Hi, a regional civil protection agency is about to tender for six-rotor drones. They'll use them for mapping, watching floods and fires, and carrying small loads to cut-off places. I want us to bid and then sell the same machine to similar buyers, about 200 a year. Tenders like this go to the lowest price among those that meet the spec, so aim for the middle of the market. Repairs should be simple enough for their own crews.

The spec asks for 1,600 mm between opposite motors and an 11 kg payload. It must weigh no more than 16.8 kg ready to fly with batteries, and 28 kg at take-off. They want 70 minutes in the air without payload, IP56, and a landing at 1 m/s with the full load. It travels in a van with an opening 1,000 mm wide and 800 mm high. The landing gear stays on, and whatever else has to come off must come off by hand, without tools. The pilot stands behind it, so he has to arm it and read its state from there, and see in the air which end is the front.

They already own batteries and chargers, so we use their packs: 6-cell lithium, 22.2 V, 22 Ah, 200 x 90 x 65 mm, 2.5 kg each, with XT90 plugs. How many is up to you, but changing them mustn't need tools either. Their cameras hang from a plate 180 mm square with four M4 holes at 168 x 132 mm. They need 350 mm of height above the ground and two 12 V feeds of 0.8 A each.

The designer's answer:

## What the numbers ask for

Six motors on an 800 mm radius stand 800 mm apart. A 29 inch propeller sweeps 736 mm, which leaves 64 mm between tips.

- **Hover:** at 28 kg each rotor lifts 28 x 9.81 / 6 = 46 N.
- **Manoeuvre:** I design each arm for 85 N, the rotor's peak thrust.
- **Landing:** the static case is 300 N up on one leg. The 1 m/s touchdown is checked separately.

## How many packs

Two packs in series give 44.4 V. At 30 kg the six discs need an ideal 2.0 kW; with real losses I estimate 3.55 kW, or 80 A. Hover power goes with mass to the power 1.5, and I use 90 % of the charge.

| Packs | Mass without payload | Flight time, estimated | With 11 kg |
|---|---|---|---|
| 2 | 14 kg | 47 min | 25 kg |
| **4** | **19 kg** | **59 min** | **30 kg** |
| 6 | 24 kg | 62 min | 35 kg |

Six packs gain three minutes and cost 5 kg of payload, so I take four. They stand on edge in a block of 260 x 200 mm. Its diagonal of 328 mm passes a round hatch of 366 mm.

## Getting it into the van, and what carries the load

| Choice | Alternative | Why it loses |
|---|---|---|
| Arms that plug in and come off | Arms that fold down at the same joint | The motors then face outward: 2 x (436 + 64) = 1,000 mm over the hubs of the two side arms, with nothing left in the opening; carried in end-on, the blades of the other four stick out further |
| Formed plastic skin over a metal frame | Load-bearing carbon shell | It would be lighter, but needs laying up by hand at 200 a year, against a middle price |
| The same | Plastic skin alone | At its tip a stub of 1.3 mm polycarbonate is about a ninth as stiff as the arm tube it holds |
| Opposite legs joined by a cross tube | Each leg bolted to the floor by itself | 300 N x 0.332 m = 100 N m on bolts 24 mm apart is over 4 kN |

The second row costs mass, and I come back to it in the check.

## Arm joint

The joint face lies 436 mm from the centre, so peak thrust bends it with 85 x 0.364 = 31 N m. A spigot of 53 mm enters the socket by 30 mm with 0.06 mm clearance. An M60 x 1.5 collar pulls its flange home in about 11 turns by hand, and a rubber ring keeps the collar from shaking loose. A pin in a flared keyway lines up the plugs before they meet, so joining the arm also joins power and signal.

Behind each socket stands a 1.5 mm rib, a truss running to the floor plate and to a ring round the hatch. Two slit lugs on the socket lap the rib's ends. If the rib takes all the bending, each lap carries about 700 N, or 4 MPa over some 175 mm² of epoxy.

The arm tube is 52 x 0.6 mm. Just outside the spigot it sees 85 x 326 / 1,231 = 23 MPa.

## Rotor drive

| Per rotor | Needed | Available |
|---|---|---|
| Thrust at 30 kg | 49 N | 85 N peak |
| Torque at 30 kg | 1.56 N m (estimate) | 1.6 N m rated, 2.7 peak |
| Current at peak | 29 A | 60 A controller, 40 A fuse |

The rated torque exceeds my estimate by under 3 %, so it isn't shown that the motors can hover all day at 30 kg: the propeller's torque has to be measured before release, and above 1.6 N m the motor needs a taller stator.

The motor turns 100 rpm/V, so 3,800 rpm takes 38 V of the 44.4 V. It drives the propeller directly. Four M4 screws clamp the tube's crown between an extruded saddle and a backing inside the tube. The tube's end is cut at 45°, which lets the driver in and water out. The pod is only a fairing.

## Landing gear

A leg of 22 x 1 mm tube leaves the cross tube 315 mm inboard of the skid: 300 x 315 / 331 = 285 MPa, against a yield of 503. A touchdown at 1 m/s with 30 kg brings 15 J. With about 18 mm of spring in each leg that is roughly 400 MPa, an estimate to be tested.

One leg loaded alone pushes its own fitting up with about 820 N and pulls the opposite one down with 520 N. That is the hard case for the floor.

The leg fittings are placed so that their inner bolts fall on the camera plate's 168 x 132 mm. The payload therefore hangs from metal, not from the belly plate.

## Lid and water

The lid hinges at the nose and latches at the tail. Its soft foam ring covers 5,800 mm², so at its rated 6 to 12 kPa it pushes back with 35 to 70 N. Shut, it is squeezed by 44 %, against 25 % for that rating, so in proportion it can reach about 120 N. The hinge takes half of that, and I allow for 80 N at the latch, which a finger latch can hold. O-rings seal the arm joints. The pods stay open above and below for air and drainage, so the controllers are potted and their plugs sealed.

## Materials and processes

| Pieces | Material | Process, and what it asks |
|---|---|---|
| Body halves, lid | polycarbonate | vacuum formed; body split at its widest plane, no undercuts |
| Seam strips | polycarbonate | die cut, bent warm |
| Pods | polycarbonate | blow moulded, ends and neck milled open |
| Ribs, floor plate, rim ring, arcs, tray | aluminium 7075-T6 | laser cut; flat, and all but the tray located by tenons or notches |
| Lid ring | aluminium 7075-T6 | laser cut, then milled |
| Leg braces; brackets | aluminium 6061-T6; 5052-H32 | laser cut, folded |
| Heat spreaders | aluminium 5052-H32 | laser cut |
| Sockets, spigots, collars | aluminium 6061-T6 | turned, then milled |
| Arm tubes | aluminium 6061-T6 | sawn, drilled in one jig that sets the rotor upright |
| Motor plates, backings | aluminium 6061-T6 | extruded, sawn; constant section |
| Legs, cross tubes | aluminium 7075-T6 | legs bent before ageing; cross tubes sawn |
| Leg fittings, skid clamps, lamp housing | aluminium 6061-T6 | milled |
| Belly plate | phenolic laminate | routed |
| Plug carriers; tube bungs | ABS; EPDM | moulded |
| Antenna post, feet | PA12 | printed |
| Antenna saddle, eyelet | aluminium 6061-T6 | turned; the saddle also milled |
| Lid gasket | closed-cell EPDM foam | die cut |
| Distribution board | FR4 | four layers of heavy copper |

Bought whole: motors, controllers, propellers, carbon skids, autopilot, radios, antennas, hinge and latch.

## Wiring

Two strings of two packs feed a round board in the lower bay. From it two 14 AWG wires run to each arm and a signal pair comes from the autopilot, all inside the stubs and tubes. The autopilot has two 5 V supplies. The telemetry radio has a third, because its 0.8 A on top of the autopilot's 0.55 A would overload a 1 A converter. The payload gets two 12 V converters.

The board's leads end in plugs, so it lifts out without soldering. Slack in each arm lets the controller come 60 mm out of its pod.

## Assembly and service

1. Bond floor plate, ribs, seam strips and braces into the lower half. Bond on the top with its rim ring, then fill the seam and paint.
2. Bond in the brackets, and the six sockets in one fixture.
3. Fit leg fittings, cross tubes, board, belly plate, legs and avionics.
4. Build the arms separately and plug them in.
5. Add tray, packs and lid.

In the field a crew swaps a damaged arm by its collar and a skid with its two legs by two thumb screws. Packs come out after the latch, four straps and their plugs.

## Check against the brief

| Target | Verdict |
|---|---|
| 1,600 mm between motors | met |
| 16.8 kg ready to fly | **missed**: about 19 kg |
| 11 kg within 28 kg | **missed**: 30 kg; the limit leaves 9 kg of payload |
| 70 minutes | **missed**: about an hour, estimated |
| IP56 | to be tested |
| Landing at 1 m/s | to be tested |
| Van opening 1,000 x 800 mm | met: 878 x 688 mm with arms off |
| Arms and packs without tools | met |
| Their own packs | missed for sparks: four fit, on XT90 sockets, but plugs without anti-spark contacts will spark, so each pack needs a short adapter with an anti-spark XT90-S plug that stays on it; room for the four has to be found |
| Repairs by their own crews | met for arms and landing gear; missed for the hull, which is bonded, so it is swapped and not mended: from the first delivery we sell it as a spare with frame, sockets, antenna jacks and the leads of both in place, and a crew only moves the other parts across |
| Camera plate, 350 mm of height | met: 425 mm standing, about 400 with the legs sprung |
| Two 12 V feeds of 0.8 A | met: 1 A each |
| Arming, state and front | met: button and lamp at the tail, two red nose arms |
| Middle price | not costed: parts and labour at 200 a year, with the lighter structure, have to be priced before we bid |

The first three misses share one cause: the aircraft is too heavy, in part because a structure of aluminium and polycarbonate weighs more than one of carbon. I chose it for the price, but as it stands the aircraft does not meet the tender's spec, and a cheap bid outside the spec cannot win. The aircraft must lose 2.2 kg, at a higher price: skin, frame and arm tubes weigh only about 2.6 kg together, so a load-bearing carbon shell with carbon arm tubes saves about 1 kg, estimated, and arm joints, landing gear and rotor drives must give the other 1.2 kg, though legs and motors have little strength to spare. At 16.8 kg the limit leaves 11.2 kg of payload, and the time becomes 59 x (19 / 16.8)^1.5 = 71 minutes, too close to 70 to promise before a test flight; if that weight or time is out of reach, the agency must agree to other values before we bid.

Two weak spots remain. A hard landing on one leg may overload the floor plate or shell: their stresses have to be worked out before release, under the fittings' static 820 and 520 N and under the higher forces of a touchdown, and it wants a drop test. The lid, folded right back onto the nose stubs, may overload the rim at its hinge from about 30 N on its edge, little more than one pack weighs, so a label inside it tells crews not to lean on it or lay packs there. That doesn't make the rim any stronger: it needs a wider metal backing under the hinge, sized for about 100 N on the lid's edge, as from four packs or a leaning hand.

The lighter structure, the adapters and the hinge's wider backing are not yet in the model that follows, and they hold up its release.

design.py (build123d, millimetres) builds the pieces and their assembly, and ends with product, the parts list, where each made piece names the folder of its shop programs. Its other words: bodies: what moves as one, the first standing still; joins: how the copies of a body hold; joints: a tree, each at 0 in the pose drawn; after: joints that move first; holds_by: the pair that keeps a setting, or hand, or load; stops: copies that meet at the end of a range; cables: drawn only; order: each copy with the way it comes from, and how far; show: about six seconds of the product at work; comes_out: pulls right out; slack: loose by nature, but captive; in_place: wound, tied or threaded where it sits; carries: the load of its use; yearly: how many are made in a year; spec: the ratings, loads, sizes and flows of such a product; aside: pushed off its place meanwhile; drives: what moves each axis; tools: tool points with their payload; balances: it walks, flies, swims or balances. Part 1 of 3:

FILE: design.py
"""Six-rotor industrial drone, 1600 mm wheelbase. The nose (red arms) points to +y; heights count from the plane of the arms."""

import functools
import math

from build123d import *


def sin(degrees):
    return math.sin(math.radians(degrees))


def cos(degrees):
    return math.cos(math.radians(degrees))


def polar(radius, angle):
    return (radius * cos(angle), radius * sin(angle))


UP = (Align.CENTER, Align.CENTER, Align.MIN)
DOWN = (Align.CENTER, Align.CENTER, Align.MAX)
CLEAR, CLOSE_M3 = {2.5: 2.9, 3: 3.4, 4: 4.5}, 3.1  # clearance holes, ISO 273; a close hole where a screw or dowel locates
PITCH = {2.5: 0.45, 3: 0.5, 4: 0.7}
LEAD_IN, DRAFT = 0.5, 1
BOND = 0.2  # glue line: structural epoxy between metals, tough two-part polyurethane on polycarbonate
DOWEL_D, DOWEL_L, DOWEL_SEAT_D = 3, 6, 2.98

# ---- Layout
MOTOR_R = 800
ARM_ANGLES = (60, 120, 180, 240, 300, 0)  # M1 to M6
SPINS = (1, -1, 1, -1, 1, -1)  # 1: anticlockwise from above
BLADE_ANGLES = (-18, 25, 93, -31, 32, 94)
DIAGONALS, SQUARE = (45, 135, 225, 315), (0, 90, 180, 270)

# ---- Body
WALL = 1.3
FLOOR_Z, SEAM_Z, RIM_Z = -72, 68, 70.5
SEAM_R, LEDGE_R, RIM_R, HATCH_R, RIM_BLEND = 205, 202, 198, 183, 3
RIM_RING_R, RIM_RING_T, RIM_NOTCH = 197, 2, 3  # the ribs bear in its notches, and it carries their push round the hatch
RIM_RING_Z = RIM_Z - WALL - RIM_RING_T
HULL, HULL_SLOPES = [(155, FLOOR_Z), (195, -61), (224, -34), (235, 0), (227, 38), (SEAM_R, SEAM_Z)], (0, 30, 58, 90, 116, 133)
STUB_ROOT_R, STUB_TIP_R, STUB_END, STUB_BLEND = 45.5, 30, 418, 35
STUB = [(290, STUB_ROOT_R), (342, 38.5), (394, STUB_TIP_R)]
INNER_FLOOR_Z = FLOOR_Z + WALL
STRIP_T, STRIP_H = 1, 14  # backs the seam from socket to socket; outside, the seam is filled and sanded flush before painting
STRIP_RUNS = [(232.5, 12.4, 2), (-36.4, 72.4, 32), (190, 13.5, 28), (-150, 11, 2)]  # from its middle outward: radius (negative where hollow), angle, straight
EYELET_AT, EYELET_D, EYELET_BORE, EYELET_FLANGE, EYELET_L = polar(190.5, 295), 8, 6, (12, 0.5), 6
EYELET_DEPTH = 4  # blind, so that no water passes the gasket through it
VENT_AT, VENT_D, VENT_PATCH = (-78, 35), 12, (22, 0.4)  # the barometer's static port, sheltered by the belly plate

# ---- Lid, hinge, latch
LID_WALL, LID_EDGE_Z = 0.85, SEAM_Z + 0.5
DOME = [(SEAM_R, SEAM_Z), (150, 113), (80, 140), (0, 149)]
DOME_SLOPE = 45
WARNING_LABEL = (90, 45, 0.2)  # the open lid's rim bears only about 30 N on its edge
RING_Z, RING_T, RING_IN_R, RING_OUT_R, RING_BEVEL = 75, 2, 175, 196.2, 1.7
# Closed-cell EPDM foam, ASTM D1056 2A0 (6 to 12 kPa), drawn free and so into rim and ring; the lid squeezes it toward 4.5 with 50 to 80 N
GASKET_IN_R, GASKET_OUT_R, GASKET_T = HATCH_R, 188, 8
GASKET_Z = (RIM_Z + RING_Z - GASKET_T) / 2
MORTISE_DEPTH = 0.6  # sinks the hinge leaf where the gasket crosses it
HINGE_Y, HINGE_Z, HINGE_W, LEAF_T, HINGE_PIN_D = 204.5, (RIM_Z + RING_Z + MORTISE_DEPTH) / 2, 32, 1.2, 2
LID_OPENS = 191  # it then lies on the two nose stubs
HINGE_SCREW_X, FRAME_LEAF_Y, LID_LEAF_Y, LEAF_EDGE = 9.5, 194, 179.5, 3.5
HINGE_NOTCH_W, HINGE_NOTCH_Y = HINGE_W + 2, 194.5
LATCH_Z, KEEPER_Z = 50, 84
LATCH_W, LATCH_BASE_T, LATCH_SCREWS, KEEPER_SCREW_X, KEEPER_T = 12, 2, (-8, 2), 8.5, 1.2
LEVER_PIVOT, LOOP_PIVOT, LOOP_BAR, LOOP_W, LOOP_WIRE = (9, 6), (-3, 5), (29, 0.5), 18, 2  # along the shell, off the shell
LEVER_OPENS, LATCH_SAG = 90, (0.5, 0.1)  # the shell curves away under the two screws

# ---- Inner frame
RIB_T, RIB_IN, RIB_UPRIGHT, RIB_OUT = 1.5, 88, 187, 398.8  # each rib is a truss from the floor plate and the rim ring to an arm's socket
RIB_WINDOWS = [[(96, -64), (122, -64), (109, -38)], [(113, -35), (126, -61), (141, -35)], [(130, -64), (156, -64), (144, -38)], [(149, -35), (163, -54), (185, -35)],
               [(168, -64), (187, -57), (209, -42), (190, -36)], [(192, -20), (229, 39), (192, 57)], [(197, -29), (222, -37), (255, -37), (236, 34)],
               [(240, 38), (258, -35), (283, 38)], [(262, -38), (310, -37), (286, 36)], [(290, 38), (314, -33), (338, 31)], [(318, -35), (339, -31), (339, 22)]]
RIB_MOUTH_AT, RIB_MOUTH, WINDOW_R = 343, (56, 42), 2.5  # the mouth's height at its root and at the socket
TENON_RS, TENON_L, ARC_TENON_R = (112, 138), 10, 143  # two in the floor plate, one in the support arc
HORN_H, HORN_SLOPE = 1.5, (14, 9)  # the rib's horn stands in the rim ring, and slopes away under the lid's ledge
BRACE_R, BRACE_T, BRACE_TOP_L, BRACE_NOTCH = 133, 1.5, 100, (9, 14)  # a brace stands over each leg fitting and takes its load to two ribs
BRACE_FOLD, BRACE_FOLD_R, BRACE_FLANGE, BRACE_NECK = 60, 5, (10, 19), 5  # the flanges' length and height; the arms' wires pass over them
BRACE_WINDOWS = [[(10, -34), (27, -61), (45, -34)], [(33, -64), (66, -64), (50, -39)], [(0, -64), (20, -64), (0, -52)]]
BRACE_FOLD_X = ((BRACE_R - BRACE_T / 2) * sin(30) - (RIB_T + BOND) / 2) / cos(30) - (BRACE_FOLD_R + BRACE_T) * math.tan(math.radians(BRACE_FOLD / 2))
BRACKET_R, BRACKET_T, BRACKET_W, BRACKET_EAR_W, BRACKET_FOOT_Z = 189, 1.5, 46, 64, -61
BRACKET_TOP, BRACKET_TAB = RIM_RING_Z - BOND / 2, 4
BRACKET_ANGLES = (30, 150, 210, 330, 90, 270)  # the first four carry the battery sockets
BRACKET_WINDOWS, BRACKET_WINDOW_W, BRACKET_NOTCH = [(-52, -26), (-14, 18), (27, 58)], 26, (30, 6)
FLOOR_PLATE_T, SPOKE_R, SPOKE_W, FLOOR_RING_R, PAD_SIZE = 1.5, 154, 12, 63, (35, 43)  # ties the six ribs together and backs the legs' bolts
FLOOR_TOP = INNER_FLOOR_Z + FLOOR_PLATE_T
SPACER_H, ARC_T, ARC_IN_R, ARC_OUT_R, ARC_SPAN = 40, 1.5, 132, 154, 130
ARC_Z = FLOOR_TOP + SPACER_H
TRAY_D, TRAY_T, TRAY_Z = 330, 1, ARC_Z + ARC_T
TRAY_LONG_SLOTS, TRAY_LONG_SLOT = (-54, -18, 18, 54), (112, 27)
TRAY_PORT, TRAY_PORT_AT, TRAY_TIE_HOLES, ARC_TIE_HOLE, TIE_HOLE_D = (26, 12), (41, -147), [(94, 107), (88, 113)], (88, 113), 3
TRAY_WINDOW, TRAY_WINDOW_AT = (58, 46), (35, 97)
STRAP_SLOT, STRAP_X, STRAP_SLOT_Y, SIDE_SLOT_Y, SIDE_SLOT_ROWS = (42, 6), 42, 133, 38, (80, 100, 145)

# ---- Batteries and electronics
PACK, PACK_LEAD_Y = (200, 65, 90), 20  # 6S 22 Ah, on edge
PACK_PAD, PACK_PAD_XS = (8, 4 * PACK[1], 1), (-72, 0, 72)  # strips on the tray's webs keep the packs off the metal, and from sliding
TRAY_TOP = TRAY_Z + TRAY_T
PACK_Z = TRAY_TOP + PACK_PAD[2]
STRAP_W, STRAP_T, LONG_STRAP_Y = 25, 1.2, 31.5
XT90, XT90_NOSE, XT90_POLE, XT90_SCREW, XT90_Z = (22, 11), (18, 8), 5.5, 19, 52  # AMASS XT90 shell and panel flange
XT90_BACK, XT90_PLUG_BACK, LINK_AT = 200, 168, (183, 0, 2)
XT60, XT60_NOSE, XT60_POLE, XT60_L, XT60_NOSE_L = (16, 8), (13, 6), 3.6, 12, 6  # AMASS XT60 shell; the plugs on the controllers have its size
INLINE_R, INLINE_Y, INLINE_Z = 116, (RIB_T + XT60[1] + BOND) / 2, -42.5
BOARD_D, BOARD_T, BOARD_SPACER_H, BOARD_HOLE_D = 144, 2, 8, 3.2
BOARD_Z = FLOOR_TOP + BOARD_SPACER_H
BOARD_HOLES = [polar(FLOOR_RING_R, a) for a in BRACKET_ANGLES[:4]]
BOARD_OUT_R, WIRE_Y, BOARD_IN_R, OUTLET_D, INLET_D = 62, 6.5, 40, 2.4, 4.5  # holes for 14 AWG and 8 AWG
BOARD_AVIONICS_AT, BOARD_PAYLOAD_AT, BOARD_RADIO_AT = [(-10, 57), (4, 57)], (0, -57), (42, -32)
AUTOPILOT, AUTOPILOT_Y, DAMPER, DAMPER_AT = (72, 44, 16), 116, (14, 14, 5), (26, 13)
RADIO, RADIO_Y, RECEIVER, RECEIVER_Y = (50, 26, 11), -90, (46, 22, 12), -118
ESC, ESC_X, ESC_SCREW_AT, ESC_SOCKET_X = (62, 35, 18), 11, (25, 13), 24

# ---- Arm coupling; lengths count from the centre of the aircraft
TUBE_D, TUBE_WALL = 52, 0.6
TUBE_MITRE = 45  # the tube runs on under the motor; its slanted end lets a driver reach the motor's screws, and drains it
THREAD_D, THREAD_PITCH, RELIEF_START, THREAD_START = 60, 1.5, 420, 425  # M60 x 1.5
SOCKET_START, SOCKET_STEP, JOINT_FACE, FLANGE_END = 393, 405, 436, 440
SOCKET_D, PILOT_D, PILOT_PLAY, CARRIER_BORE, RELIEF_D = 2 * (STUB_TIP_R - WALL - BOND), 53, 0.06, 50, 57.8
SOCKET_WAIST = (55.4, 402, 412)  # diameter, from, to
LUG_START, LUG_W, LUG_ROOT_R, LUG_D = 384, 7, 3.5, SOCKET_D - 2 * LEAD_IN  # two slit lugs lap the rib's ends on both faces, and pass the arm's bending to it
SOCKET_BACK_BORE, SOCKET_SLIT, SLIT_LEAD_IN = 52, (RIB_T + BOND, RIB_OUT + BOND - LUG_START), 0.4  # the slit takes the rib's two ends and sets the key upright
SOCKET_LIP, SPIGOT_LIP, LIP_D, LIP_T = 400.5, 429.5, 40, 1.2  # the faces that the plugs' flanges bear on
SEAL_AT, SEAL_GROOVE, SEAL_CORD = 431.2, (50.6, 2.2), 1.5  # O-ring 50 x 1.5
# The key is in the keyway's straight part 13 from home, the plugs meet 7 from home; an arm that butts on the key keeps its collar off the thread
KEY_AT, KEYWAY_END, KEYWAY_W, KEYWAY_FLARE = 422, 424.4, 3.06, 3
SPIGOT_START, SPIGOT_STEP, SPIGOT_END, SPIGOT_RECESS_D, SPIGOT_BORE, FLANGE_D = 406, 465, 474, 48.6, 45.6, 58
SPIGOT_TAIL_D = TUBE_D - 2 * TUBE_WALL - BOND
SOCKET_SCREW_AT, SPIGOT_SCREW_AT = 397, 469
COLLAR_START, COLLAR_END, COLLAR_D, COLLAR_BAND_D, COLLAR_BAND, COLLAR_LIP_D = 419, 447, 66, 63.6, 5, 52.5
COLLAR_RIBS, FLUTE_D, FLUTE_DEPTH = 24, 6, 1
COLLAR_RELIEF = (60.4, 2.3)  # an O-ring 58 x 1.5 lies in it and grips the flange, so that the collar cannot shake loose
PLUG_L, PLUG_NOSE_L, PLUG_TAIL, PLUG_FLANGE, PLUG_FLOAT, PLUG_LEAD_IN = 14, 8, 6, (14, 44, 3), 0.3, 0.8  # mated, the shells stay 1 apart
CARRIER_WALL, CARRIER_L, PEG_D, PEG_L, PEG_R, PEG_HOLE_D, PEG_HOLE_L = 1.5, PLUG_FLANGE[2] + PLUG_FLOAT, 2.4, 1.5, 22.4, 2.5, 2
BUNG_L, BUNG_WALL, BUNG_GRIP = 7, 1.5, 0.6
POWER_WIRE_D, SIGNAL_WIRE_D, PHASE_WIRE_D, PHASE_PITCH = 3.5, 2, 2.5, 4.5

# ---- Pod: a fairing; the motor is bolted to the arm tube, between the motor plate and a backing
POD_TOP, POD_BOTTOM, POD_WALL, POD_BLEND = 38, -40, 1, 11  # the blend runs out onto the tube, where it is bonded, filled and sanded flush before painting
POD = [(50.5, POD_TOP), (56, 20), (57.5, 2), (55, -20), (47, POD_BOTTOM)]
POD_NECK, POD_PLAY = 70, 0.3  # the moulding's neck has the tube's diameter, and is bored away for the tube
MOTOR_Z, MOTOR_PLATE, CRADLE_W, FLANK_PAD_H = 28, (40, 70, 1.5), 34, 8
BACKING_L, BACKING_Z, BACKING_ARCH = 36, 18.5, (16, 22.5)  # the arch's width and top
POD_SPACER_AT, POD_SPACER_H = (15, 31.5), 65
SPREADER_D, SPREADER_T, SPREADER_TOP, SPREADER_SLOT, SPREADER_SLOT_ROWS = 91, 0.8, MOTOR_Z - MOTOR_PLATE[2] - POD_SPACER_H, (20, 3), (24, 31, 38)
INSERT_D, INSERT_L = 4, 4

# ---- Motor, bought whole and balanced
MOTOR_D, SHAFT_D, SHAFT_PLAY, SHAFT_PILOT_D, SHAFT_TOP = 94, 12, 0.06, 8, 35
BASE_D, BASE_Z, BASE_T, BASE_PAD, MOUNT_R, COLUMN_D, COLUMN_TOP, BASE_VENT_D, BASE_VENT_R, LEADS_X = 84, 2, 1.2, (43, 6), 18, 22, 20, 17, 31.5, 36
STATOR_D, STATOR_BORE, STATOR_Z, STATOR_H, SLOTS, SLOT_MOUTH, TOOTH_W, COIL = 87, 62, 8, 8, 36, 1.6, 2.4, (8, 4.6, 11)
MAGNETS, MAGNET, YOKE_BORE, YOKE_Z, YOKE_TOP = 42, (2, 5, 8), 92, 5, 19
BELL_TOP, BELL_WALL, BELL_GROOVE, HUB_D, HUB_TOP = 24, 1.5, (21.5, 0.5), 30, 26.5
COVER_D, COVER_T, COVER_SCREW_R, COVER_SCREW_HEAD = 91, 0.8, 28, (4.7, 0.8)

# ---- Propeller, 29 x 9.5 inch
PROP_R, PROP_PITCH, PROP_HUB_H, PROP_SCREW_R, PROP_SCREW_Z, PROP_HOLE_D, PROP_ROOT_ANGLE = 368, 241, 9, 8, 6, 3.2, 19
BLADE = [(13.5, 13.5, 8), (13.5, 13.5, 8), (15.5, 16, 8), (20, 29, 7), (22.5, 41, 6), (24, 46, 5.2), (24, 45.5, 4.8), (24, 43.5, 4.4), (24, 40.5, 4), (24, 37, 3.7),
         (23.5, 33, 3.4), (23, 28.5, 3), (22, 24, 2.7), (20.5, 20, 2.4), (17.5, 16, 2), (10, 12, 1.4)]  # leading edge, trailing edge, thickness, at even steps from hub to tip

# ---- Landing gear
LEG_D, LEG_WALL, LEG_Y, LEG_START, LEG_STRAIGHT, LEG_FOOT = 22, 1, 82, 74, 42, 140
LEG_BENDS = [(190, 32), (400, 46)]  # radius, angle
LEG_SPLAY = 4  # the front legs lean forward and the rear ones back, each turned about its root
FITTING_X, FITTING_L, FITTING_W, FITTING_UP, FITTING_DOWN, FITTING_BORE = 96, 34, 40, 14, 17.5, 25.1
FITTING_BOLT, FITTING_WAIST, THUMB_X, THUMB_HOLE_D = (12, 16), (14, 6), 102, 4.2
LEG_HOLE_X, LEG_HOLE_D = THUMB_X + 0.5 - LEG_START, 6  # takes the thumb screw whichever way the leg is splayed, and keeps it on its stop pin
CROSS_D, CROSS_WALL, CROSS_END = 25, 1.3, 113  # the legs plug into it; it carries their bending from side to side, which the shell's floor could not
STOP_PIN_X, STOP_PIN_L = LEG_START - DOWEL_D / 2, 24
LEG_Z = FLOOR_Z - FITTING_UP
BELLY_D, BELLY_T, BELLY_TOP = 306, 1.5, LEG_Z - FITTING_DOWN
PAYLOAD_AT = (FITTING_X - FITTING_BOLT[0], LEG_Y - FITTING_BOLT[1])  # four M4, 168 x 132, through the belly plate into the leg fittings; a plate 180 square lies flat
SKID_D, SKID_WALL, SKID_L = 16, 1, 860  # stock carbon tube 16 x 14
CLAMP_D, CLAMP_L, CLAMP_SHOULDER, CLAMP_PEG_L, CLAMP_BORE, CLAMP_HOLLOW = 22, 24, 13, 32, 16.1, (17, 34)
CLAMP_PEG_D = LEG_D - 2 * LEG_WALL - BOND  # the legs can turn at their roots, so the bonded pegs take the skid's drag in bending
(KNEE_R, KNEE), (SHIN_R, SHIN) = LEG_BENDS
LEG_LEAN = KNEE + SHIN
SKID_X = LEG_START + LEG_STRAIGHT + KNEE_R * sin(KNEE) + SHIN_R * (sin(LEG_LEAN) - sin(KNEE)) + (LEG_FOOT + CLAMP_SHOULDER) * cos(LEG_LEAN)
LEG_DROP = KNEE_R * (1 - cos(KNEE)) + SHIN_R * (cos(KNEE) - cos(LEG_LEAN)) + (LEG_FOOT + CLAMP_SHOULDER) * sin(LEG_LEAN)
CLAMP_Y, SKID_Z = LEG_Y + LEG_DROP * sin(LEG_SPLAY), LEG_Z - LEG_DROP * cos(LEG_SPLAY)
CLAMP_LEAN = math.degrees(math.atan2(sin(LEG_LEAN) * cos(LEG_SPLAY), cos(LEG_LEAN)))
PEG_TILT = math.degrees(math.asin(sin(LEG_LEAN) * sin(LEG_SPLAY)))
ARM_Z = CLAMP_D / 2 - SKID_Z

# ---- Antennas and tail lamp
GNSS_ANGLE, GNSS_R, GNSS_D, GNSS_Z, GNSS_H, GNSS_SCREW_R = 240, 281, 108, 131, 26, 25
POST_D, POST_WALL, POST_FLANGE, POST_FOOT_H, POST_SCREW_X = 38, 1.6, (60, 3), 7, 14
CABLE_HOLE_D, POST_CABLE_AT, MAST_CABLE_D, BUSH_L = 8, (7.5, -9), 3, 16  # the cable comes down beside the rib
SADDLE_D, SADDLE_TOP, SADDLE_GROOVE_Z, SADDLE_GROOVE_W, SADDLE_SCREW_Z = 42, 52.5, 51, 12, 49
BAND_X, BAND_W, BAND_T = -3, 11, 0.6
WHIP_ANGLES, WHIP_R, WHIP_TOP, WHIP, JACK_D = (0, 180), 315, -46.5, (28, 16, 176), 6.35  # SMA, 1/4-36
WHIP_FOOT_D, JACK_HOLE_D, WHIP_Y = 22, 6.5, -5  # the jack stands beside the rib
LAMP, LAMP_Y, LAMP_POCKET, LAMP_SCREW_AT = (32, 40, 14), -148, (24, 8, 18), (10, -133)
LAMP_BACK = LAMP_Y - LAMP[1] / 2 + LAMP_POCKET[2]
LAMP_CABLE_Y, LAMP_CHAMBER, LAMP_CHAMBER_Y, LAMP_DRAIN_D = -138, (22, 11), -145, 3  # the lead leaves the lamp's back and rises through a drained chamber
PAYLOAD_CABLE_AT, PAYLOAD_PLUG_D, PAYLOAD_PLUG_L, GROMMET_D, FLOOR_CABLE_D = (38, -116), 12, 12, 9, 3.5
FLOOR_CABLES = [(0, LAMP_CABLE_Y), PAYLOAD_CABLE_AT]

AIR = Pos(0, 0, ARM_Z)
ALONG_X = Rot(0, 90, 0)
FLIP = Rot(180, 0, 0)


# ======== Outlines and places that several pieces share
def hull_curve():
    return Edge.make_spline([Vector(*p) for p in HULL], [Vector(*polar(1, slope)) for slope in HULL_SLOPES])


def dome_curve():
    return Edge.make_spline([Vector(*p) for p in DOME], [Vector(-cos(DOME_SLOPE), sin(DOME_SLOPE)), Vector(-1, 0)])


def inset(curve, depth, steps=16):
    """Points and end tangents of the curve that runs that far to the left of the given one."""
    spots = [(curve @ (k / steps), curve % (k / steps)) for k in range(steps + 1)]
    return [(p.X - t.Y * depth, p.Y + t.X * depth) for p, t in spots], [(t.X, t.Y) for _, t in (spots[0], spots[-1])]


def tail_plane(curve, z):
    """The plane that touches the shell at the tail at that height: y runs up the shell, z points out of it."""
    low, high = 0, 1
    for _ in range(30):
        middle = (low + high) / 2
        low, high = (middle, high) if (curve @ middle).Y < z else (low, middle)
    point, tangent = curve @ low, curve % low
    return Plane((0, -point.X, point.Y), x_dir=(1, 0, 0), z_dir=(0, -tangent.Y, -tangent.X))


LATCH_PLANE, KEEPER_PLANE = tail_plane(hull_curve(), LATCH_Z), tail_plane(dome_curve(), KEEPER_Z)
FITTING_PLACES = [Rot(0, 0, turn) * Pos(FITTING_X, side * LEG_Y, 0) for turn in (0, 180) for side in (1, -1)]
FITTING_HOLES = [(i * FITTING_BOLT[0], j * FITTING_BOLT[1]) for i in (-1, 1) for j in (-1, 1)]
FLOOR_BOLTS = [(place * Pos(*hole)).position for place in FITTING_PLACES for hole in FITTING_HOLES]
SPACER_AT = (FITTING_X + FITTING_BOLT[0], LEG_Y + FITTING_BOLT[1])


def four(x, y):
    return [(x, y), (x, -y), (-x, -y), (-x, y)]


def radial(at, radius, turns=DIAGONALS):
    """Four places round an arm, so many degrees off the vertical, with z pointing out."""
    return [Pos(at, 0, 0) * Rot(turn, 0, 0) * Pos(0, 0, radius) for turn in turns]


def half_section(outside, bore=()):
    """Half the section of a turned piece from (diameter, z) corners, both lists with z rising."""
    inside = bore or [(0, outside[0][1]), (0, outside[-1][1])]
    with BuildSketch(Plane.XZ) as section:
        with BuildLine():
            Polyline([(d / 2, z) for d, z in [*outside, *inside[::-1]]], close=True)
        make_face()
    return section.sketch


# ======== Body and lid
def hull_section(wall):
    """Half the hull, less a wall, with the ledge for the lid's edge and the raised rim."""
    points, tangents = inset(hull_curve(), wall)
    shoulder = (SEAM_R - wall * math.tan(math.radians(180 - HULL_SLOPES[-1]) / 2), SEAM_Z - wall)
    slip = wall * math.tan(math.atan2(RIM_Z - SEAM_Z, LEDGE_R - RIM_R) / 2)
    with BuildSketch() as section:
        with BuildLine():
            Spline(*points[:-1], shoulder, tangents=tangents)
            Polyline(shoulder, (LEDGE_R - slip, SEAM_Z - wall), (RIM_R - slip, RIM_Z - wall), (0, RIM_Z - wall), (0, points[0][1]), points[0])
        make_face()
        for corner, radius in ((shoulder, RIM_BLEND - wall), ((LEDGE_R, SEAM_Z - wall), RIM_BLEND + wall), ((RIM_R, RIM_Z - wall), RIM_BLEND - wall)):
            fillet(section.vertices().sort_by_distance(corner)[0], radius)
    return section.sketch


def stub_section(wall, end):
    """The lower half of a stub along x, less a wall."""
    taper = Edge.make_spline([Vector(x, -r) for x, r in STUB], [Vector(1, 0), Vector(1, 0)])
    points, tangents = inset(taper, wall, 8)
    with BuildSketch() as section:
        with BuildLine():
            Spline(*points, tangents=tangents)
            Polyline(points[-1], (end, points[-1][1]), (end, 0), (HULL[0][0], 0), (HULL[0][0], points[0][1]), points[0])
        make_face()
    return section.sketch


def stub_form(wall, end):
    section = stub_section(wall, end)
    with BuildPart() as stub:
        revolve(Plane.XZ * section, Axis.X)
    return stub.part


@functools.cache
def skin(wall, end):
    """Hull and six stubs as one solid, less a wall; the stubs reach to end."""
    between_stubs = Plane.XZ.rotated((0, 0, 30))
    section, stub = hull_section(wall), stub_form(wall, end)
    with BuildPart() as shell:
        revolve(between_stubs * section, Axis.Z)
        with PolarLocations(0, 6):
            add(stub)
        fillet(shell.edges(Select.NEW), STUB_BLEND + wall)
    return shell.part


HINGE_HOLES = [(side * HINGE_SCREW_X, FRAME_LEAF_Y) for side in (1, -1)]


def body_holes(side):
    """Each hole of the upper (1) or lower (-1) half: its place on the outside, with z pointing out, and its diameter."""
    holes = [(Rot(0, 0, a) * place, CLEAR[3]) for a in ARM_ANGLES for place in radial(SOCKET_SCREW_AT, STUB_TIP_R)]
    holes += [(Pos(p.X, p.Y, FLOOR_Z) * FLIP, CLEAR[4]) for p in FLOOR_BOLTS]
    holes += [(Pos(x, y, FLOOR_Z) * FLIP, CLEAR[3]) for x, y in BOARD_HOLES]
    holes += [(Pos(x, y, FLOOR_Z) * FLIP, GROMMET_D) for x, y in FLOOR_CABLES] + [(Pos(*VENT_AT, FLOOR_Z) * FLIP, VENT_D)]
    holes += [(Pos(x, y, RIM_Z), CLEAR[2.5]) for x, y in HINGE_HOLES]
    holes += [(LATCH_PLANE.location * Pos(0, y), CLEAR[2.5]) for y in LATCH_SCREWS]
    holes += [(Rot(0, 0, a) * Pos(WHIP_R, WHIP_Y, WHIP_TOP + 2) * FLIP, JACK_HOLE_D) for a in WHIP_ANGLES]
    holes += [(Pos(*EYELET_AT, RIM_Z), EYELET_D + BOND), (Rot(0, 0, GNSS_ANGLE) * Pos(GNSS_R, 0, STUB_ROOT_R - 1) * Pos(*POST_CABLE_AT), CABLE_HOLE_D)]
    return [(place, d) for place, d in holes if side * place.position.Z > 0]


def body_half(side):
    outside, room, holes = skin(0, STUB_END), skin(WALL, STUB_END + 2), body_holes(side)
    with BuildPart() as half:
        add(outside)
        add(room, mode=Mode.SUBTRACT)
        split(bisect_by=Plane.XY, keep=Keep.TOP if side > 0 else Keep.BOTTOM)
        if side > 0:
            with Locations((0, 0, RIM_Z)):
                Cylinder(HATCH_R, 4 * WALL, mode=Mode.SUBTRACT)
        for d in sorted({d for _, d in holes}):
            with Locations(*[place for place, size in holes if size == d]):
                Cylinder(d / 2, 8, mode=Mode.SUBTRACT)
    return half.part


def make_body():
    return body_half(-1)


def make_body_top():
    return body_half(1)


def strip_path():
    """The middle line of the strip's +y half, from the hull on the x axis to the socket."""
    at, heading = Vector(STRIP_RUNS[0][0], 0), Vector(0, 1)
    with BuildLine() as path:
        for radius, angle, straight in STRIP_RUNS:
            bend = JernArc(at, heading, abs(radius), math.copysign(angle, radius))
            heading = bend % 1
            at = Line(bend @ 1, bend @ 1 + heading * straight) @ 1
    return path.wire()


def make_seam_strip():
    path = strip_path()
    with BuildPart() as strip:
        with BuildSketch(Plane.XZ), Locations((STRIP_RUNS[0][0], 0)):
            Rectangle(STRIP_T, STRIP_H)
        sweep(path=path)
        mirror(about=Plane.XZ)
    return strip.part


def make_rim_ring():
    with BuildPart() as ring:
        with BuildSketch():
            Circle(RIM_RING_R)
            Circle(HATCH_R, mode=Mode.SUBTRACT)
            with PolarLocations(RIM_RING_R, 6):
                RectangleRounded(2 * RIM_NOTCH + 2 * BOND, RIB_T + 2 * BOND, BOND, mode=Mode.SUBTRACT)
        extrude(amount=RIM_RING_T)
        with Locations(*HINGE_HOLES):
            Hole(CLEAR[2.5] / 2)
        with Locations(EYELET_AT):
            Hole((EYELET_D + BOND) / 2)
    return ring.part


def dome(wall, foot_z):
    """The lid's dome as a solid, less a wall, down to foot_z."""
    points, tangents = inset(dome_curve(), wall, 10)
    run = (points[0][1] - foot_z + 2) / tangents[0][1]
    foot = (points[0][0] - run * tangents[0][0], foot_z - 2)
    crown = (0, DOME[-1][1] - wall)
    with BuildPart() as solid:
        with BuildSketch(Plane.XZ):
            with BuildLine():
                Spline(*points[:-1], crown, tangents=tangents)
                Polyline(crown, (0, foot[1]), foot, points[0])
            make_face()
        revolve(axis=Axis.Z)
        split(bisect_by=Plane.XY.offset(foot_z))
    return solid.part


def make_lid():
    outside, room = dome(0, LID_EDGE_Z), dome(LID_WALL, LID_EDGE_Z - 1)
    with BuildPart() as lid:
        add(outside)
        add(room, mode=Mode.SUBTRACT)
        with BuildSketch(Plane.XY.offset(SEAM_Z)):
            with Locations((0, HINGE_NOTCH_Y + 10)):
                RectangleRounded(HINGE_NOTCH_W, 20, 3)
        extrude(amount=15, mode=Mode.SUBTRACT)
        with Locations(*[KEEPER_PLANE.location * Pos(side * KEEPER_SCREW_X, 0) for side in (1, -1)]):
            Cylinder(CLEAR[2.5] / 2, 8, mode=Mode.SUBTRACT)
    return lid.part


def make_warning_label():
    """Follows the inside of the lid's crown, and faces up when the lid lies open."""
    front, back = dome(LID_WALL + BOND / 2 + WARNING_LABEL[2], LID_EDGE_Z - 1), dome(LID_WALL + BOND / 2, LID_EDGE_Z - 1)
    with BuildPart() as label:
        add(back)
        with Locations((0, 0, DOME[-1][1])):
            Box(*WARNING_LABEL[:2], 20, mode=Mode.INTERSECT)
        add(front, mode=Mode.SUBTRACT)
    return label.part


def lid_ring_outline():
    with BuildSketch() as outline:
        Circle(RING_OUT_R)
        Circle(RING_IN_R, mode=Mode.SUBTRACT)
        with Locations((HINGE_SCREW_X, LID_LEAF_Y), (-HINGE_SCREW_X, LID_LEAF_Y)):
            Circle(CLEAR[2.5] / 2, mode=Mode.SUBTRACT)
    return outline.sketch


def make_lid_ring():
    outline = lid_ring_outline()
    with BuildPart() as ring:
        extrude(outline, RING_T)
        chamfer(ring.edges().filter_by(GeomType.CIRCLE).group_by(Axis.Z)[-1].sort_by(SortBy.RADIUS)[-1], RING_BEVEL)
        with Locations((0, RING_OUT_R)):
            Box(HINGE_W + 2 * BOND, 3 * (RING_OUT_R - RING_IN_R), MORTISE_DEPTH, align=UP, mode=Mode.SUBTRACT)
    return ring.part


def make_gasket():
    with BuildPart() as gasket:
        with BuildSketch():
            Circle(GASKET_OUT_R)
            Circle(GASKET_IN_R, mode=Mode.SUBTRACT)
        extrude(amount=GASKET_T)
    return gasket.part


EYELET_OUTSIDE = [(EYELET_D - 0.6, -EYELET_L), (EYELET_D, 0.3 - EYELET_L), (EYELET_D, 0), (EYELET_FLANGE[0], 0), EYELET_FLANGE]


def make_eyelet():
    with BuildPart() as eyelet:
        revolve(half_section(EYELET_OUTSIDE), Axis.Z)
        with Locations((0, 0, EYELET_FLANGE[1])):
            Hole(EYELET_BORE / 2, EYELET_DEPTH)
    return eyelet.part


def hinge_leaf(side, screw_y):
    """A leaf of the butt hinge about its pin: side -1 lies on the rim, side 1 under the lid's ring."""
    knuckle_r, middle_w, gap = HINGE_Z - RIM_Z, 12, 0.25
    reach = HINGE_Y - screw_y + LEAF_EDGE
    with BuildPart() as leaf:
        with Locations((0, -reach / 2, side * (knuckle_r - LEAF_T / 2))):
            Box(HINGE_W, reach, LEAF_T)
        Cylinder(knuckle_r, HINGE_W, rotation=(0, 90, 0))
        if side < 0:
            Box(middle_w + 2 * gap, 2 * (knuckle_r + gap), 10, mode=Mode.SUBTRACT)
        else:
            with GridLocations(middle_w + HINGE_W, 0, 2, 1):
                Box(HINGE_W, 2 * (knuckle_r + gap), 10, mode=Mode.SUBTRACT)
        Cylinder(HINGE_PIN_D / 2 + 0.025 * (side > 0), HINGE_W, rotation=(0, 90, 0), mode=Mode.SUBTRACT)
        with Locations(*[(x, screw_y - HINGE_Y) for x in (HINGE_SCREW_X, -HINGE_SCREW_X)]):
            Hole(CLEAR[2.5] / 2)
    return leaf.part


def make_frame_leaf():
    return hinge_leaf(-1, FRAME_LEAF_Y)


def make_lid_leaf():
    return hinge_leaf(1, LID_LEAF_Y)


def make_latch_base():
    y, z = LEVER_PIVOT
    with BuildPart() as base:
        Box(LATCH_W, 25, LATCH_BASE_T, align=UP)
        with BuildSketch(Plane.YZ):
            with Locations((y, z)):
                Circle(1.8)
                Rectangle(3.6, z - 1, align=(Align.CENTER, Align.MAX))
        extrude(amount=LATCH_W / 2 - 1.1, both=True)
        with Locations((0, y, z)):
            Cylinder(1, LATCH_W, rotation=(0, 90, 0))
        with Locations(*[(0, at) for at in LATCH_SCREWS]):
            Hole(2.5 / 2)
    return base.part


def make_latch_lever():
    y, z = LEVER_PIVOT
    nose = z - LATCH_BASE_T
    with BuildPart() as lever:
        with BuildSketch(Plane.YZ):
            Polygon((y + nose, z + 3), (-12, z + 3), (-19, z), (-23, z + 0.5), (-23, z - 0.5), (-12, LATCH_BASE_T), (y, LATCH_BASE_T), (y + 2.5, z - 2), (y + nose, z + 2), align=None)
            with Locations(LEVER_PIVOT, LOOP_PIVOT):
                Circle(1.05, mode=Mode.SUBTRACT)
        extrude(amount=LATCH_W / 2, both=True)
        with BuildSketch(Plane.YZ):
            Polygon((y + 6, z + 2), (-12, z + 2), (-19, z - 1), (-19, 0), (y + 6, 0), align=None)
        extrude(amount=LATCH_W / 2 - 1, both=True, mode=Mode.SUBTRACT)
    return lever.part


def make_latch_loop():
    inner, half = LATCH_W / 2 - 1.5, LOOP_W / 2
    with BuildPart() as loop:
        with BuildLine() as path:
            FilletPolyline((inner, *LOOP_PIVOT), (half, *LOOP_PIVOT), (half, *LOOP_BAR), (-half, *LOOP_BAR), (-half, *LOOP_PIVOT), (-inner, *LOOP_PIVOT), radius=2)
        with BuildSketch(Plane((inner, *LOOP_PIVOT), z_dir=(1, 0, 0))):
            Circle(LOOP_WIRE / 2)
        sweep(path=path.wire())
    return loop.part


def make_keeper():
    """Built on the lid's own tangent plane; the hook meets the loop's bar."""
    bar = KEEPER_PLANE.to_local_coords(LATCH_PLANE.from_local_coords((0, *LOOP_BAR)))
    face = bar.Y - LOOP_WIRE / 2
    with BuildPart() as keeper:
        with BuildSketch():
            Ellipse(13, 6)
        extrude(amount=KEEPER_T)
        with BuildSketch(Plane.YZ):
            Polygon((0, KEEPER_T), (face, KEEPER_T), (face, bar.Z + 0.6), (face + 0.7, bar.Z + 1.5), (face - 0.3, bar.Z + 2.2), (face - KEEPER_T, bar.Z + 1), (face - KEEPER_T, 0), (0, 0), align=None)
        extrude(amount=5, both=True)
        with GridLocations(2 * KEEPER_SCREW_X, 0, 2, 1):
            Hole(CLEAR[2.5] / 2)
    return keeper.part


def make_rib():
    """Flat: x is the distance from the centre, y the height. Its edge stands in a fillet of glue on each side."""
    gap, corner = WALL + BOND, (Align.MAX, Align.MIN)
    hull, stub = hull_section(gap), stub_section(gap, RIB_OUT)
    with BuildPart() as rib:
        with BuildSketch() as outline:
            add(stub)
            mirror(about=Plane.XZ)
            add(hull)
            fillet([v for v in outline.vertices() if SEAM_R + RIM_BLEND < v.X < STUB[0][0] - 1], STUB_BLEND + gap)
            with Locations((RIM_RING_R - RIM_NOTCH, RIM_RING_Z - BOND / 2)):
                Rectangle(RIM_RING_R, 10, align=corner, mode=Mode.SUBTRACT)
            horn, ledge = RIM_RING_Z + HORN_H, RIM_RING_R + HORN_SLOPE[0]
            Polygon((0, horn), (RIM_RING_R, horn), (ledge, horn - HORN_SLOPE[1]), (ledge, 100), (0, 100), align=None, mode=Mode.SUBTRACT)
            with Locations((SPOKE_R + BOND, FLOOR_TOP - 10)):
                Rectangle(RIM_RING_R, 10, align=corner, mode=Mode.SUBTRACT)
            Polygon((0, -100), (RIB_IN, -100), (RIB_IN, -58), (RIB_IN + 18, ARC_Z), (RIB_UPRIGHT, ARC_Z), (RIB_UPRIGHT, 100), (0, 100), align=None, mode=Mode.SUBTRACT)
            fillet([v for v in outline.vertices() if abs(v.X - RIB_UPRIGHT) + abs(v.Y - ARC_Z) < 0.1], 4)
            with Locations(*[(r, FLOOR_TOP) for r in TENON_RS]):
                Rectangle(TENON_L, 2 * (FLOOR_PLATE_T - BOND))
            with Locations((ARC_TENON_R, ARC_Z)):
                Rectangle(TENON_L, 2 * (ARC_T - BOND))
            root, tip = (height / 2 for height in RIB_MOUTH)
            Polygon((RIB_MOUTH_AT, -root), (RIB_OUT, -tip), (RIB_OUT, tip), (RIB_MOUTH_AT, root), align=None, mode=Mode.SUBTRACT)
            fillet([v for v in outline.vertices() if abs(v.X - RIB_MOUTH_AT) < 0.01], WINDOW_R)
        extrude(amount=RIB_T)
        with BuildSketch() as windows:
            for corners in RIB_WINDOWS:
                Polygon(*corners, align=None)
            fillet(windows.vertices(), WINDOW_R)
        extrude(amount=RIB_T, dir=(0, 0, 1), mode=Mode.SUBTRACT)
    return rib.part


def brace_outline(end):
    """The flat brace, reaching to end on both sides; y is the height. A battery lead lies in its notch."""
    neck = FLOOR_TOP + BRACE_FLANGE[1]
    with BuildSketch() as outline:
        Polygon((0, FLOOR_TOP), (end, FLOOR_TOP), (end, neck), (BRACE_FOLD_X - BRACE_NECK, neck), (BRACE_TOP_L / 2, ARC_Z), (0, ARC_Z), align=None)
        for corners in BRACE_WINDOWS:
            Polygon(*corners, align=None, mode=Mode.SUBTRACT)
        mirror(about=Plane.YZ)
        fillet([v for v in outline.vertices() if abs(v.X) < end - 1], WINDOW_R)
        with Locations((0, ARC_Z)):
            SlotOverall(2 * BRACE_NOTCH[1], BRACE_NOTCH[0], rotation=90, mode=Mode.SUBTRACT)
    return outline.sketch


def make_brace():
    """Its two ends are folded outward and lie flat on the ribs."""
    outline = brace_outline(BRACE_FOLD_X)
    with BuildPart() as brace:
        extrude(outline, BRACE_T, dir=(0, 0, 1))
        split(bisect_by=Plane.YZ)
        revolve(brace.faces().sort_by(Axis.X)[-1], Axis((BRACE_FOLD_X, 0, BRACE_T + BRACE_FOLD_R), (0, -1, 0)), BRACE_FOLD)
        extrude(brace.faces().sort_by(Axis((0, 0, 0), (cos(BRACE_FOLD), 0, sin(BRACE_FOLD))))[-1], BRACE_FLANGE[0])
        mirror(about=Plane.YZ)
    return brace.part


def bracket_outline(end):
    """The flat bracket with its ears up to end; y is the height."""
    half, ear, notch = BRACKET_W / 2, BRACKET_EAR_W / 2, BRACKET_TOP - BRACKET_NOTCH[1]
    right = [(half, BRACKET_FOOT_Z), (half, BRACKET_TOP - 26), (ear, BRACKET_TOP - 17), (ear, end), (BRACKET_NOTCH[0] / 2, end), (BRACKET_NOTCH[0] / 2, notch)]
    with BuildSketch() as outline:
        Polygon(*right, *[(-x, y) for x, y in right[::-1]], align=None)
        for low, high in BRACKET_WINDOWS:
            with Locations((0, (low + high) / 2)):
                Rectangle(BRACKET_WINDOW_W, high - low, mode=Mode.SUBTRACT)
        fillet([v for v in outline.vertices() if v.Y < end - 1], 2)
        with Locations((XT90_SCREW, XT90_Z), (-XT90_SCREW, XT90_Z)):
            Circle(CLEAR[2.5] / 2, mode=Mode.SUBTRACT)
    return outline.sketch


def make_bracket():
    """The ears are folded in under the rim"""
    bend, ear_w = BRACKET_TOP - 2 * BRACKET_T, (BRACKET_EAR_W - BRACKET_NOTCH[0]) / 2
    outline = bracket_outline(bend)
    with BuildPart() as bracket:
        extrude(outline, BRACKET_T, dir=(0, 0, 1))
        with BuildSketch(Plane.YZ.offset(BRACKET_NOTCH[0] / 2), Plane.YZ.offset(-BRACKET_EAR_W / 2)):
            with Locations((bend, -BRACKET_T)):
                Circle(2 * BRACKET_T)
                Circle(BRACKET_T, mode=Mode.SUBTRACT)
                Rectangle(10, 10, align=(Align.MIN, Align.MIN), mode=Mode.INTERSECT)
            with Locations((BRACKET_TOP, -BRACKET_T)):
                Rectangle(BRACKET_T, BRACKET_TAB, align=(Align.MAX, Align.MAX))
        extrude(amount=ear_w)
    return bracket.part

def make_floor_plate():
    """A spoke under each rib, a bar under each brace, a ring for the board's spacers, and a pad over each leg fitting."""
    with BuildPart() as plate:
        with BuildSketch() as outline:
            Circle(FLOOR_RING_R + SPOKE_W / 2)
            Circle(FLOOR_RING_R - SPOKE_W / 2, mode=Mode.SUBTRACT)
            with PolarLocations(SPOKE_R / 2, 6):
                Rectangle(SPOKE_R, SPOKE_W)
            with Locations(*[Rot(0, 0, a) * Pos(BRACE_R, 0) for a in BRACKET_ANGLES[:4]]):
                Rectangle(SPOKE_W, SPOKE_R)
            with Locations(*four(FITTING_X, LEG_Y)):
                Rectangle(*PAD_SIZE)
            Circle(SPOKE_R, mode=Mode.INTERSECT)
            fillet(outline.vertices(), 3)
            for r in TENON_RS:
                with PolarLocations(r, 6):
                    RectangleRounded(TENON_L + 2 * BOND, RIB_T + 2 * BOND, BOND, mode=Mode.SUBTRACT)
        extrude(amount=FLOOR_PLATE_T)
        with Locations(*BOARD_HOLES):
            Hole(CLEAR[3] / 2)
        with Locations(*[(p.X, p.Y) for p in FLOOR_BOLTS]):
            Hole(CLEAR[4] / 2)
    return plate.part


def make_arc():
    with BuildPart() as arc:
        with BuildSketch() as outline:
            Circle(ARC_OUT_R)
            Circle(ARC_IN_R, mode=Mode.SUBTRACT)
            Polygon((0, 0), polar(4 * ARC_OUT_R, -ARC_SPAN / 2), polar(4 * ARC_OUT_R, ARC_SPAN / 2), align=None, mode=Mode.INTERSECT)
            fillet([v for v in outline.vertices() if abs(v.Y) > 1], 2)
            with PolarLocations(ARC_TENON_R, 6):
                RectangleRounded(TENON_L + 2 * BOND, RIB_T + 2 * BOND, BOND, mode=Mode.SUBTRACT)
        extrude(amount=ARC_T)
        with Locations(*four(*SPACER_AT)[:2]):
            Hole(CLEAR[4] / 2)
        with Locations(*four(*ARC_TIE_HOLE)[:2]):
            Hole(TIE_HOLE_D / 2)
    return arc.part


def make_tray():
    with BuildPart() as tray:
        with BuildSketch():
            Circle(TRAY_D / 2)
            with Locations(*[(x, 0) for x in TRAY_LONG_SLOTS]):
                SlotOverall(*TRAY_LONG_SLOT, rotation=90, mode=Mode.SUBTRACT)
            with Locations(*four(*TRAY_WINDOW_AT)):
                RectangleRounded(*TRAY_WINDOW, 8, mode=Mode.SUBTRACT)
            with Locations(*four(STRAP_X, STRAP_SLOT_Y)):
                SlotOverall(*STRAP_SLOT, mode=Mode.SUBTRACT)
            with Locations(*[at for x in SIDE_SLOT_ROWS for at in four(x, SIDE_SLOT_Y)]):
                SlotOverall(*STRAP_SLOT, rotation=90, mode=Mode.SUBTRACT)
            with Locations(*[(side * TRAY_PORT_AT[0], TRAY_PORT_AT[1]) for side in (1, -1)]):
                RectangleRounded(*TRAY_PORT, 2.5, mode=Mode.SUBTRACT)
        extrude(amount=TRAY_T)
        with Locations(*[at for hole in TRAY_TIE_HOLES for at in four(*hole)]):
            Hole(TIE_HOLE_D / 2)
        with Locations(*four(*SPACER_AT)):
            Hole(CLEAR[4] / 2)
    return tray.part


def make_board():
    with BuildPart() as board:
        Cylinder(BOARD_D / 2, BOARD_T, align=UP)
        with Locations(*BOARD_HOLES):
            Hole(BOARD_HOLE_D / 2)
        with Locations(*four(*polar(BOARD_IN_R, BRACKET_ANGLES[0]))):
            Hole(INLET_D / 2)
        with PolarLocations(BOARD_OUT_R, 6), GridLocations(0, 2 * WIRE_Y, 1, 2):
            Hole(OUTLET_D / 2)
    return board.part


# ======== Arm coupling: each piece lies along z, with z = 0 on the joint face; -x is up in the aircraft
def from_joint(corners):
    return [(d, at - JOINT_FACE) for d, at in corners]


SOCKET_OUTSIDE = from_joint([(LUG_D - 2 * LEAD_IN, LUG_START), (LUG_D, LUG_START + LEAD_IN),
                             (LUG_D, SOCKET_START), (SOCKET_D, SOCKET_START + LEAD_IN), (SOCKET_D, SOCKET_WAIST[1]), SOCKET_WAIST[:2], SOCKET_WAIST[::2],
                             (SOCKET_D, SOCKET_WAIST[2]), (SOCKET_D, STUB_END + BOND), (THREAD_D - 0.4, STUB_END + BOND),
                             (THREAD_D - 0.4, RELIEF_START), (RELIEF_D, RELIEF_START), (RELIEF_D, THREAD_START), (THREAD_D, THREAD_START), (THREAD_D, JOINT_FACE - 1), (THREAD_D - 2, JOINT_FACE)])
SOCKET_BORE = from_joint([(LIP_D, LUG_START), (LIP_D, SOCKET_LIP), (CARRIER_BORE, SOCKET_LIP),
                          (CARRIER_BORE, SOCKET_STEP - 1.5), (PILOT_D, SOCKET_STEP), (PILOT_D, JOINT_FACE - 1.2), (PILOT_D + 0.9, JOINT_FACE)])
SPIGOT_NOSE_D = PILOT_D - PILOT_PLAY
SPIGOT_OUTSIDE = from_joint([(PILOT_D - 1, SPIGOT_START), (SPIGOT_NOSE_D, SPIGOT_START + 1.5), (SPIGOT_NOSE_D, SEAL_AT), (SEAL_GROOVE[0], SEAL_AT), (SEAL_GROOVE[0], SEAL_AT + SEAL_GROOVE[1]),
                             (SPIGOT_NOSE_D, SEAL_AT + SEAL_GROOVE[1]), (SPIGOT_NOSE_D, JOINT_FACE), (FLANGE_D, JOINT_FACE), (FLANGE_D, FLANGE_END - LEAD_IN), (FLANGE_D - 2 * LEAD_IN, FLANGE_END),
                             (SPIGOT_TAIL_D, FLANGE_END), (SPIGOT_TAIL_D, SPIGOT_END - LEAD_IN), (SPIGOT_TAIL_D - 2 * LEAD_IN, SPIGOT_END)])
SPIGOT_INSIDE = from_joint([(CARRIER_BORE + 0.6, SPIGOT_START), (CARRIER_BORE, SPIGOT_START + 0.3), (CARRIER_BORE, SPIGOT_LIP), (LIP_D, SPIGOT_LIP), (LIP_D, SPIGOT_LIP + LIP_T),
                            (SPIGOT_RECESS_D, SPIGOT_LIP + LIP_T), (SPIGOT_RECESS_D, SPIGOT_STEP), (SPIGOT_BORE, SPIGOT_STEP), (SPIGOT_BORE, SPIGOT_END)])
COLLAR_OUTSIDE = from_joint([(COLLAR_BAND_D - 0.6, COLLAR_START), (COLLAR_BAND_D, COLLAR_START + 0.3), (COLLAR_BAND_D, COLLAR_START + COLLAR_BAND - 1.2), (COLLAR_D, COLLAR_START + COLLAR_BAND),
                             (COLLAR_D, COLLAR_END - COLLAR_BAND), (COLLAR_BAND_D, COLLAR_END - COLLAR_BAND + 1.2), (COLLAR_BAND_D, COLLAR_END - 1.5), (COLLAR_BAND_D - 3, COLLAR_END)])
COLLAR_INSIDE = from_joint([(THREAD_D + 0.6, COLLAR_START), (THREAD_D + 0.6, COLLAR_START + 1), (THREAD_D, COLLAR_START + 1.3), (THREAD_D, FLANGE_END - COLLAR_RELIEF[1]), (COLLAR_RELIEF[0], FLANGE_END - COLLAR_RELIEF[1]),
                            (COLLAR_RELIEF[0], FLANGE_END), (COLLAR_LIP_D, FLANGE_END), (COLLAR_LIP_D, COLLAR_END)])
FLUTE_R = COLLAR_D / 2 - FLUTE_DEPTH + FLUTE_D / 2


def cross_holes(at, turns=DIAGONALS):
    """Radial places of a coupling piece, on its axis, with z pointing out."""
    return [Pos(0, 0, at - JOINT_FACE) * Rot(0, 0, turn) * ALONG_X for turn in turns]


def socket_pockets():
    """The room behind the lip, on both sides of the lugs."""
    with BuildSketch() as pockets:
        Circle(SOCKET_BACK_BORE / 2)
        Rectangle(SOCKET_D, LUG_W, mode=Mode.SUBTRACT)
        fillet(pockets.vertices(), LUG_ROOT_R)
    return pockets.sketch


def make_socket():
    tips, pockets = LUG_START - JOINT_FACE, socket_pockets()
    with BuildPart() as socket:
        revolve(half_section(SOCKET_OUTSIDE, SOCKET_BORE), Axis.Z)
        with BuildSketch(Plane.XY.offset(tips)):
            Circle(THREAD_D / 2)
            Rectangle(THREAD_D, LUG_W, mode=Mode.SUBTRACT)
        extrude(amount=SOCKET_START - LUG_START, mode=Mode.SUBTRACT)
        extrude(Plane.XY.offset(tips) * pockets, SOCKET_LIP - LIP_T - LUG_START, dir=(0, 0, 1), mode=Mode.SUBTRACT)
        with Locations(*cross_holes(SOCKET_SCREW_AT)):
            Cylinder(3 / 2, THREAD_D, align=UP, mode=Mode.SUBTRACT)
        with Locations(*cross_holes(KEY_AT, [180])):
            Cylinder(DOWEL_SEAT_D / 2, THREAD_D, align=UP, mode=Mode.SUBTRACT)
        with Locations((-PEG_R, 0, SOCKET_LIP - JOINT_FACE)):
            Hole(PEG_HOLE_D / 2, PEG_HOLE_L)
        with Locations((0, 0, tips)):
            Box(THREAD_D, *SOCKET_SLIT, align=UP, mode=Mode.SUBTRACT)
        with BuildSketch(Plane.YZ), Locations((0, tips)):
            RegularPolygon(SOCKET_SLIT[0] / 2 + SLIT_LEAD_IN, 4)
        extrude(amount=THREAD_D / 2, both=True, mode=Mode.SUBTRACT)
    return socket.part


def make_spigot():
    mouth, half = SPIGOT_START - JOINT_FACE, KEYWAY_W / 2
    with BuildPart() as spigot:
        revolve(half_section(SPIGOT_OUTSIDE, SPIGOT_INSIDE), Axis.Z)
        with Locations(*cross_holes(SPIGOT_SCREW_AT, SQUARE)):
            Cylinder(3 / 2, THREAD_D, align=UP, mode=Mode.SUBTRACT)
        with Locations((-PEG_R, 0, SPIGOT_LIP + LIP_T - JOINT_FACE)):
            Hole(PEG_HOLE_D / 2, LIP_T)
        with BuildSketch(Plane.YZ), Locations((0, mouth)):
            SlotOverall(2 * (KEYWAY_END - SPIGOT_START), KEYWAY_W, rotation=90)
            RegularPolygon(half + KEYWAY_FLARE, 4)
        extrude(amount=-PILOT_D, mode=Mode.SUBTRACT)
    return spigot.part


def make_collar():
    with BuildPart() as collar:
        revolve(half_section(COLLAR_OUTSIDE, COLLAR_INSIDE), Axis.Z)
        with PolarLocations(FLUTE_R, COLLAR_RIBS, start_angle=180 / COLLAR_RIBS):
            Hole(FLUTE_D / 2)
    return collar.part


def make_plug_carrier():
    """Traps a plug's flange against the lip, free to float; its peg clocks it to the key. z = 0 is the underside of its face."""
    radius = (CARRIER_BORE - BOND) / 2
    with BuildPart() as carrier:
        Cylinder(radius, CARRIER_WALL, align=UP)
        with BuildSketch():
            Circle(radius)
            Circle(radius - CARRIER_WALL, mode=Mode.SUBTRACT)
        extrude(amount=-CARRIER_L, taper=DRAFT)
        fillet([e for e in carrier.edges().filter_by(Plane.XY).group_by(Axis.Z)[1] if (e @ 0).length < radius - 1], 0.5)
        with Locations((-PEG_R, 0, 0)):
            Cylinder(PEG_D / 2, CARRIER_L + PEG_L, align=DOWN)
        chamfer(carrier.edges().sort_by(Axis.Z)[0], 0.3)
        with BuildSketch():
            RectangleRounded(XT90[1] + 2 * PLUG_FLOAT, XT90[0] + 2 * PLUG_FLOAT, 2)
        extrude(amount=CARRIER_WALL, mode=Mode.SUBTRACT)
    return carrier.part


def connector(size, key, length, nose=0, hollow=0):
    """A plug's shell along -z from its front face, with a nose or a hollow for one; the two cut corners key its poles."""
    section = key_section(key, 0.1 * bool(hollow))
    with BuildPart() as shell:
        with BuildSketch():
            RectangleRounded(size[1], size[0], 2)
        extrude(amount=-length)
        extrude(section, nose or -hollow, dir=(0, 0, 1), mode=Mode.ADD if nose else Mode.SUBTRACT)
        if nose:
            chamfer(shell.faces().sort_by(Axis.Z)[-1].edges(), PLUG_LEAD_IN)
    return shell.part


def key_section(key, play):
    with BuildSketch() as section:
        Rectangle(key[1] + play, key[0] + play)
        chamfer(section.vertices().group_by(Axis.X)[0], 2)
        fillet(section.vertices().group_by(Axis.X)[-1], 1.2)
    return section.sketch


def flanged_plug(**front):
    shell = connector(XT90, XT90_NOSE, PLUG_L + PLUG_TAIL, **front)
    with BuildPart() as plug:
        add(shell)
        with BuildSketch(Plane.XY.offset(-PLUG_L)):
            RectangleRounded(*PLUG_FLANGE[:2], 4)
        extrude(amount=PLUG_FLANGE[2])
    return plug.part


def make_body_plug():
    return flanged_plug(nose=PLUG_NOSE_L)


def make_arm_plug():
    return flanged_plug(hollow=PLUG_NOSE_L)


def make_lead_plug():
    return connector(XT60, XT60_NOSE, XT60_L, nose=XT60_NOSE_L)


def make_lead_socket():
    return connector(XT60, XT60_NOSE, XT60_L, hollow=XT60_NOSE_L + 0.5)


ARM_WIRES = [(WIRE_Y, POWER_WIRE_D), (-WIRE_Y, POWER_WIRE_D), (0, SIGNAL_WIRE_D)]
BUNG_D = TUBE_D - 2 * TUBE_WALL + BUNG_GRIP


def make_tube_bung():
    """Keeps spray off the back of the arm's plug; the three leads are set in it with sealant."""
    with BuildPart() as bung:
        Cylinder(BUNG_D / 2, BUNG_L, align=UP)
        Cylinder(BUNG_D / 2 - BUNG_WALL, BUNG_L - BUNG_WALL, align=UP, mode=Mode.SUBTRACT)
        fillet(bung.edges().filter_by(GeomType.CIRCLE).group_by(Axis.Z)[1], 1)
        for y, d in ARM_WIRES:
            with Locations((0, y)):
                Hole(d / 2)
    return bung.part


# ======== Arm tube and pod: z is the motor's axis, the arm comes from -x
MOUNT_HOLES = [polar(MOUNT_R, a) for a in DIAGONALS]
SPREADER_HOLES = four(*POD_SPACER_AT)
ESC_HOLES = four(*ESC_SCREW_AT)[::2]


def make_arm_tube():
    """The holes for the spigot's screws and the motor plate's dowel are drilled in one jig, which sets the rotor upright."""
    with BuildPart() as tube:
        with BuildSketch(Plane.YZ.offset(FLANGE_END - MOTOR_R)):
            Circle(TUBE_D / 2)
            Circle(TUBE_D / 2 - TUBE_WALL, mode=Mode.SUBTRACT)
        extrude(amount=MOTOR_R - FLANGE_END + TUBE_D)
        split(bisect_by=Plane((0, 0, 0), z_dir=(-cos(TUBE_MITRE), 0, sin(TUBE_MITRE))))
        with Locations(*radial(SPIGOT_SCREW_AT - MOTOR_R, 0, SQUARE), Pos()):
            Cylinder(CLOSE_M3 / 2, TUBE_D, align=UP, mode=Mode.SUBTRACT)
        with Locations(*MOUNT_HOLES):
            Cylinder(CLEAR[4] / 2, TUBE_D, align=UP, mode=Mode.SUBTRACT)
    return tube.part


def pod_form(wall):
    """Barrel and neck as one solid, less a wall."""
    points, tangents = inset(Edge.make_spline([Vector(*p) for p in POD[::-1]]), wall, 8)
    foot, rim = [(r + (end - z) * dr / dz, end) for (r, z), (dr, dz), end in zip((points[0], points[-1]), tangents, (POD_BOTTOM, POD_TOP))]
    with BuildPart() as form:
        with BuildSketch(Plane.XZ):
            with BuildLine():
                Spline(foot, *points[1:-1], rim, tangents=tangents)
                Polyline(rim, (0, POD_TOP), (0, POD_BOTTOM), foot)
            make_face()
        revolve(axis=Axis.Z)
        with BuildSketch(Plane.YZ.offset(-POD_NECK)):
            Circle(TUBE_D / 2 - wall)
        extrude(amount=POD_NECK / 2)
        fillet(form.edges(Select.NEW), POD_BLEND + wall)
    return form.part
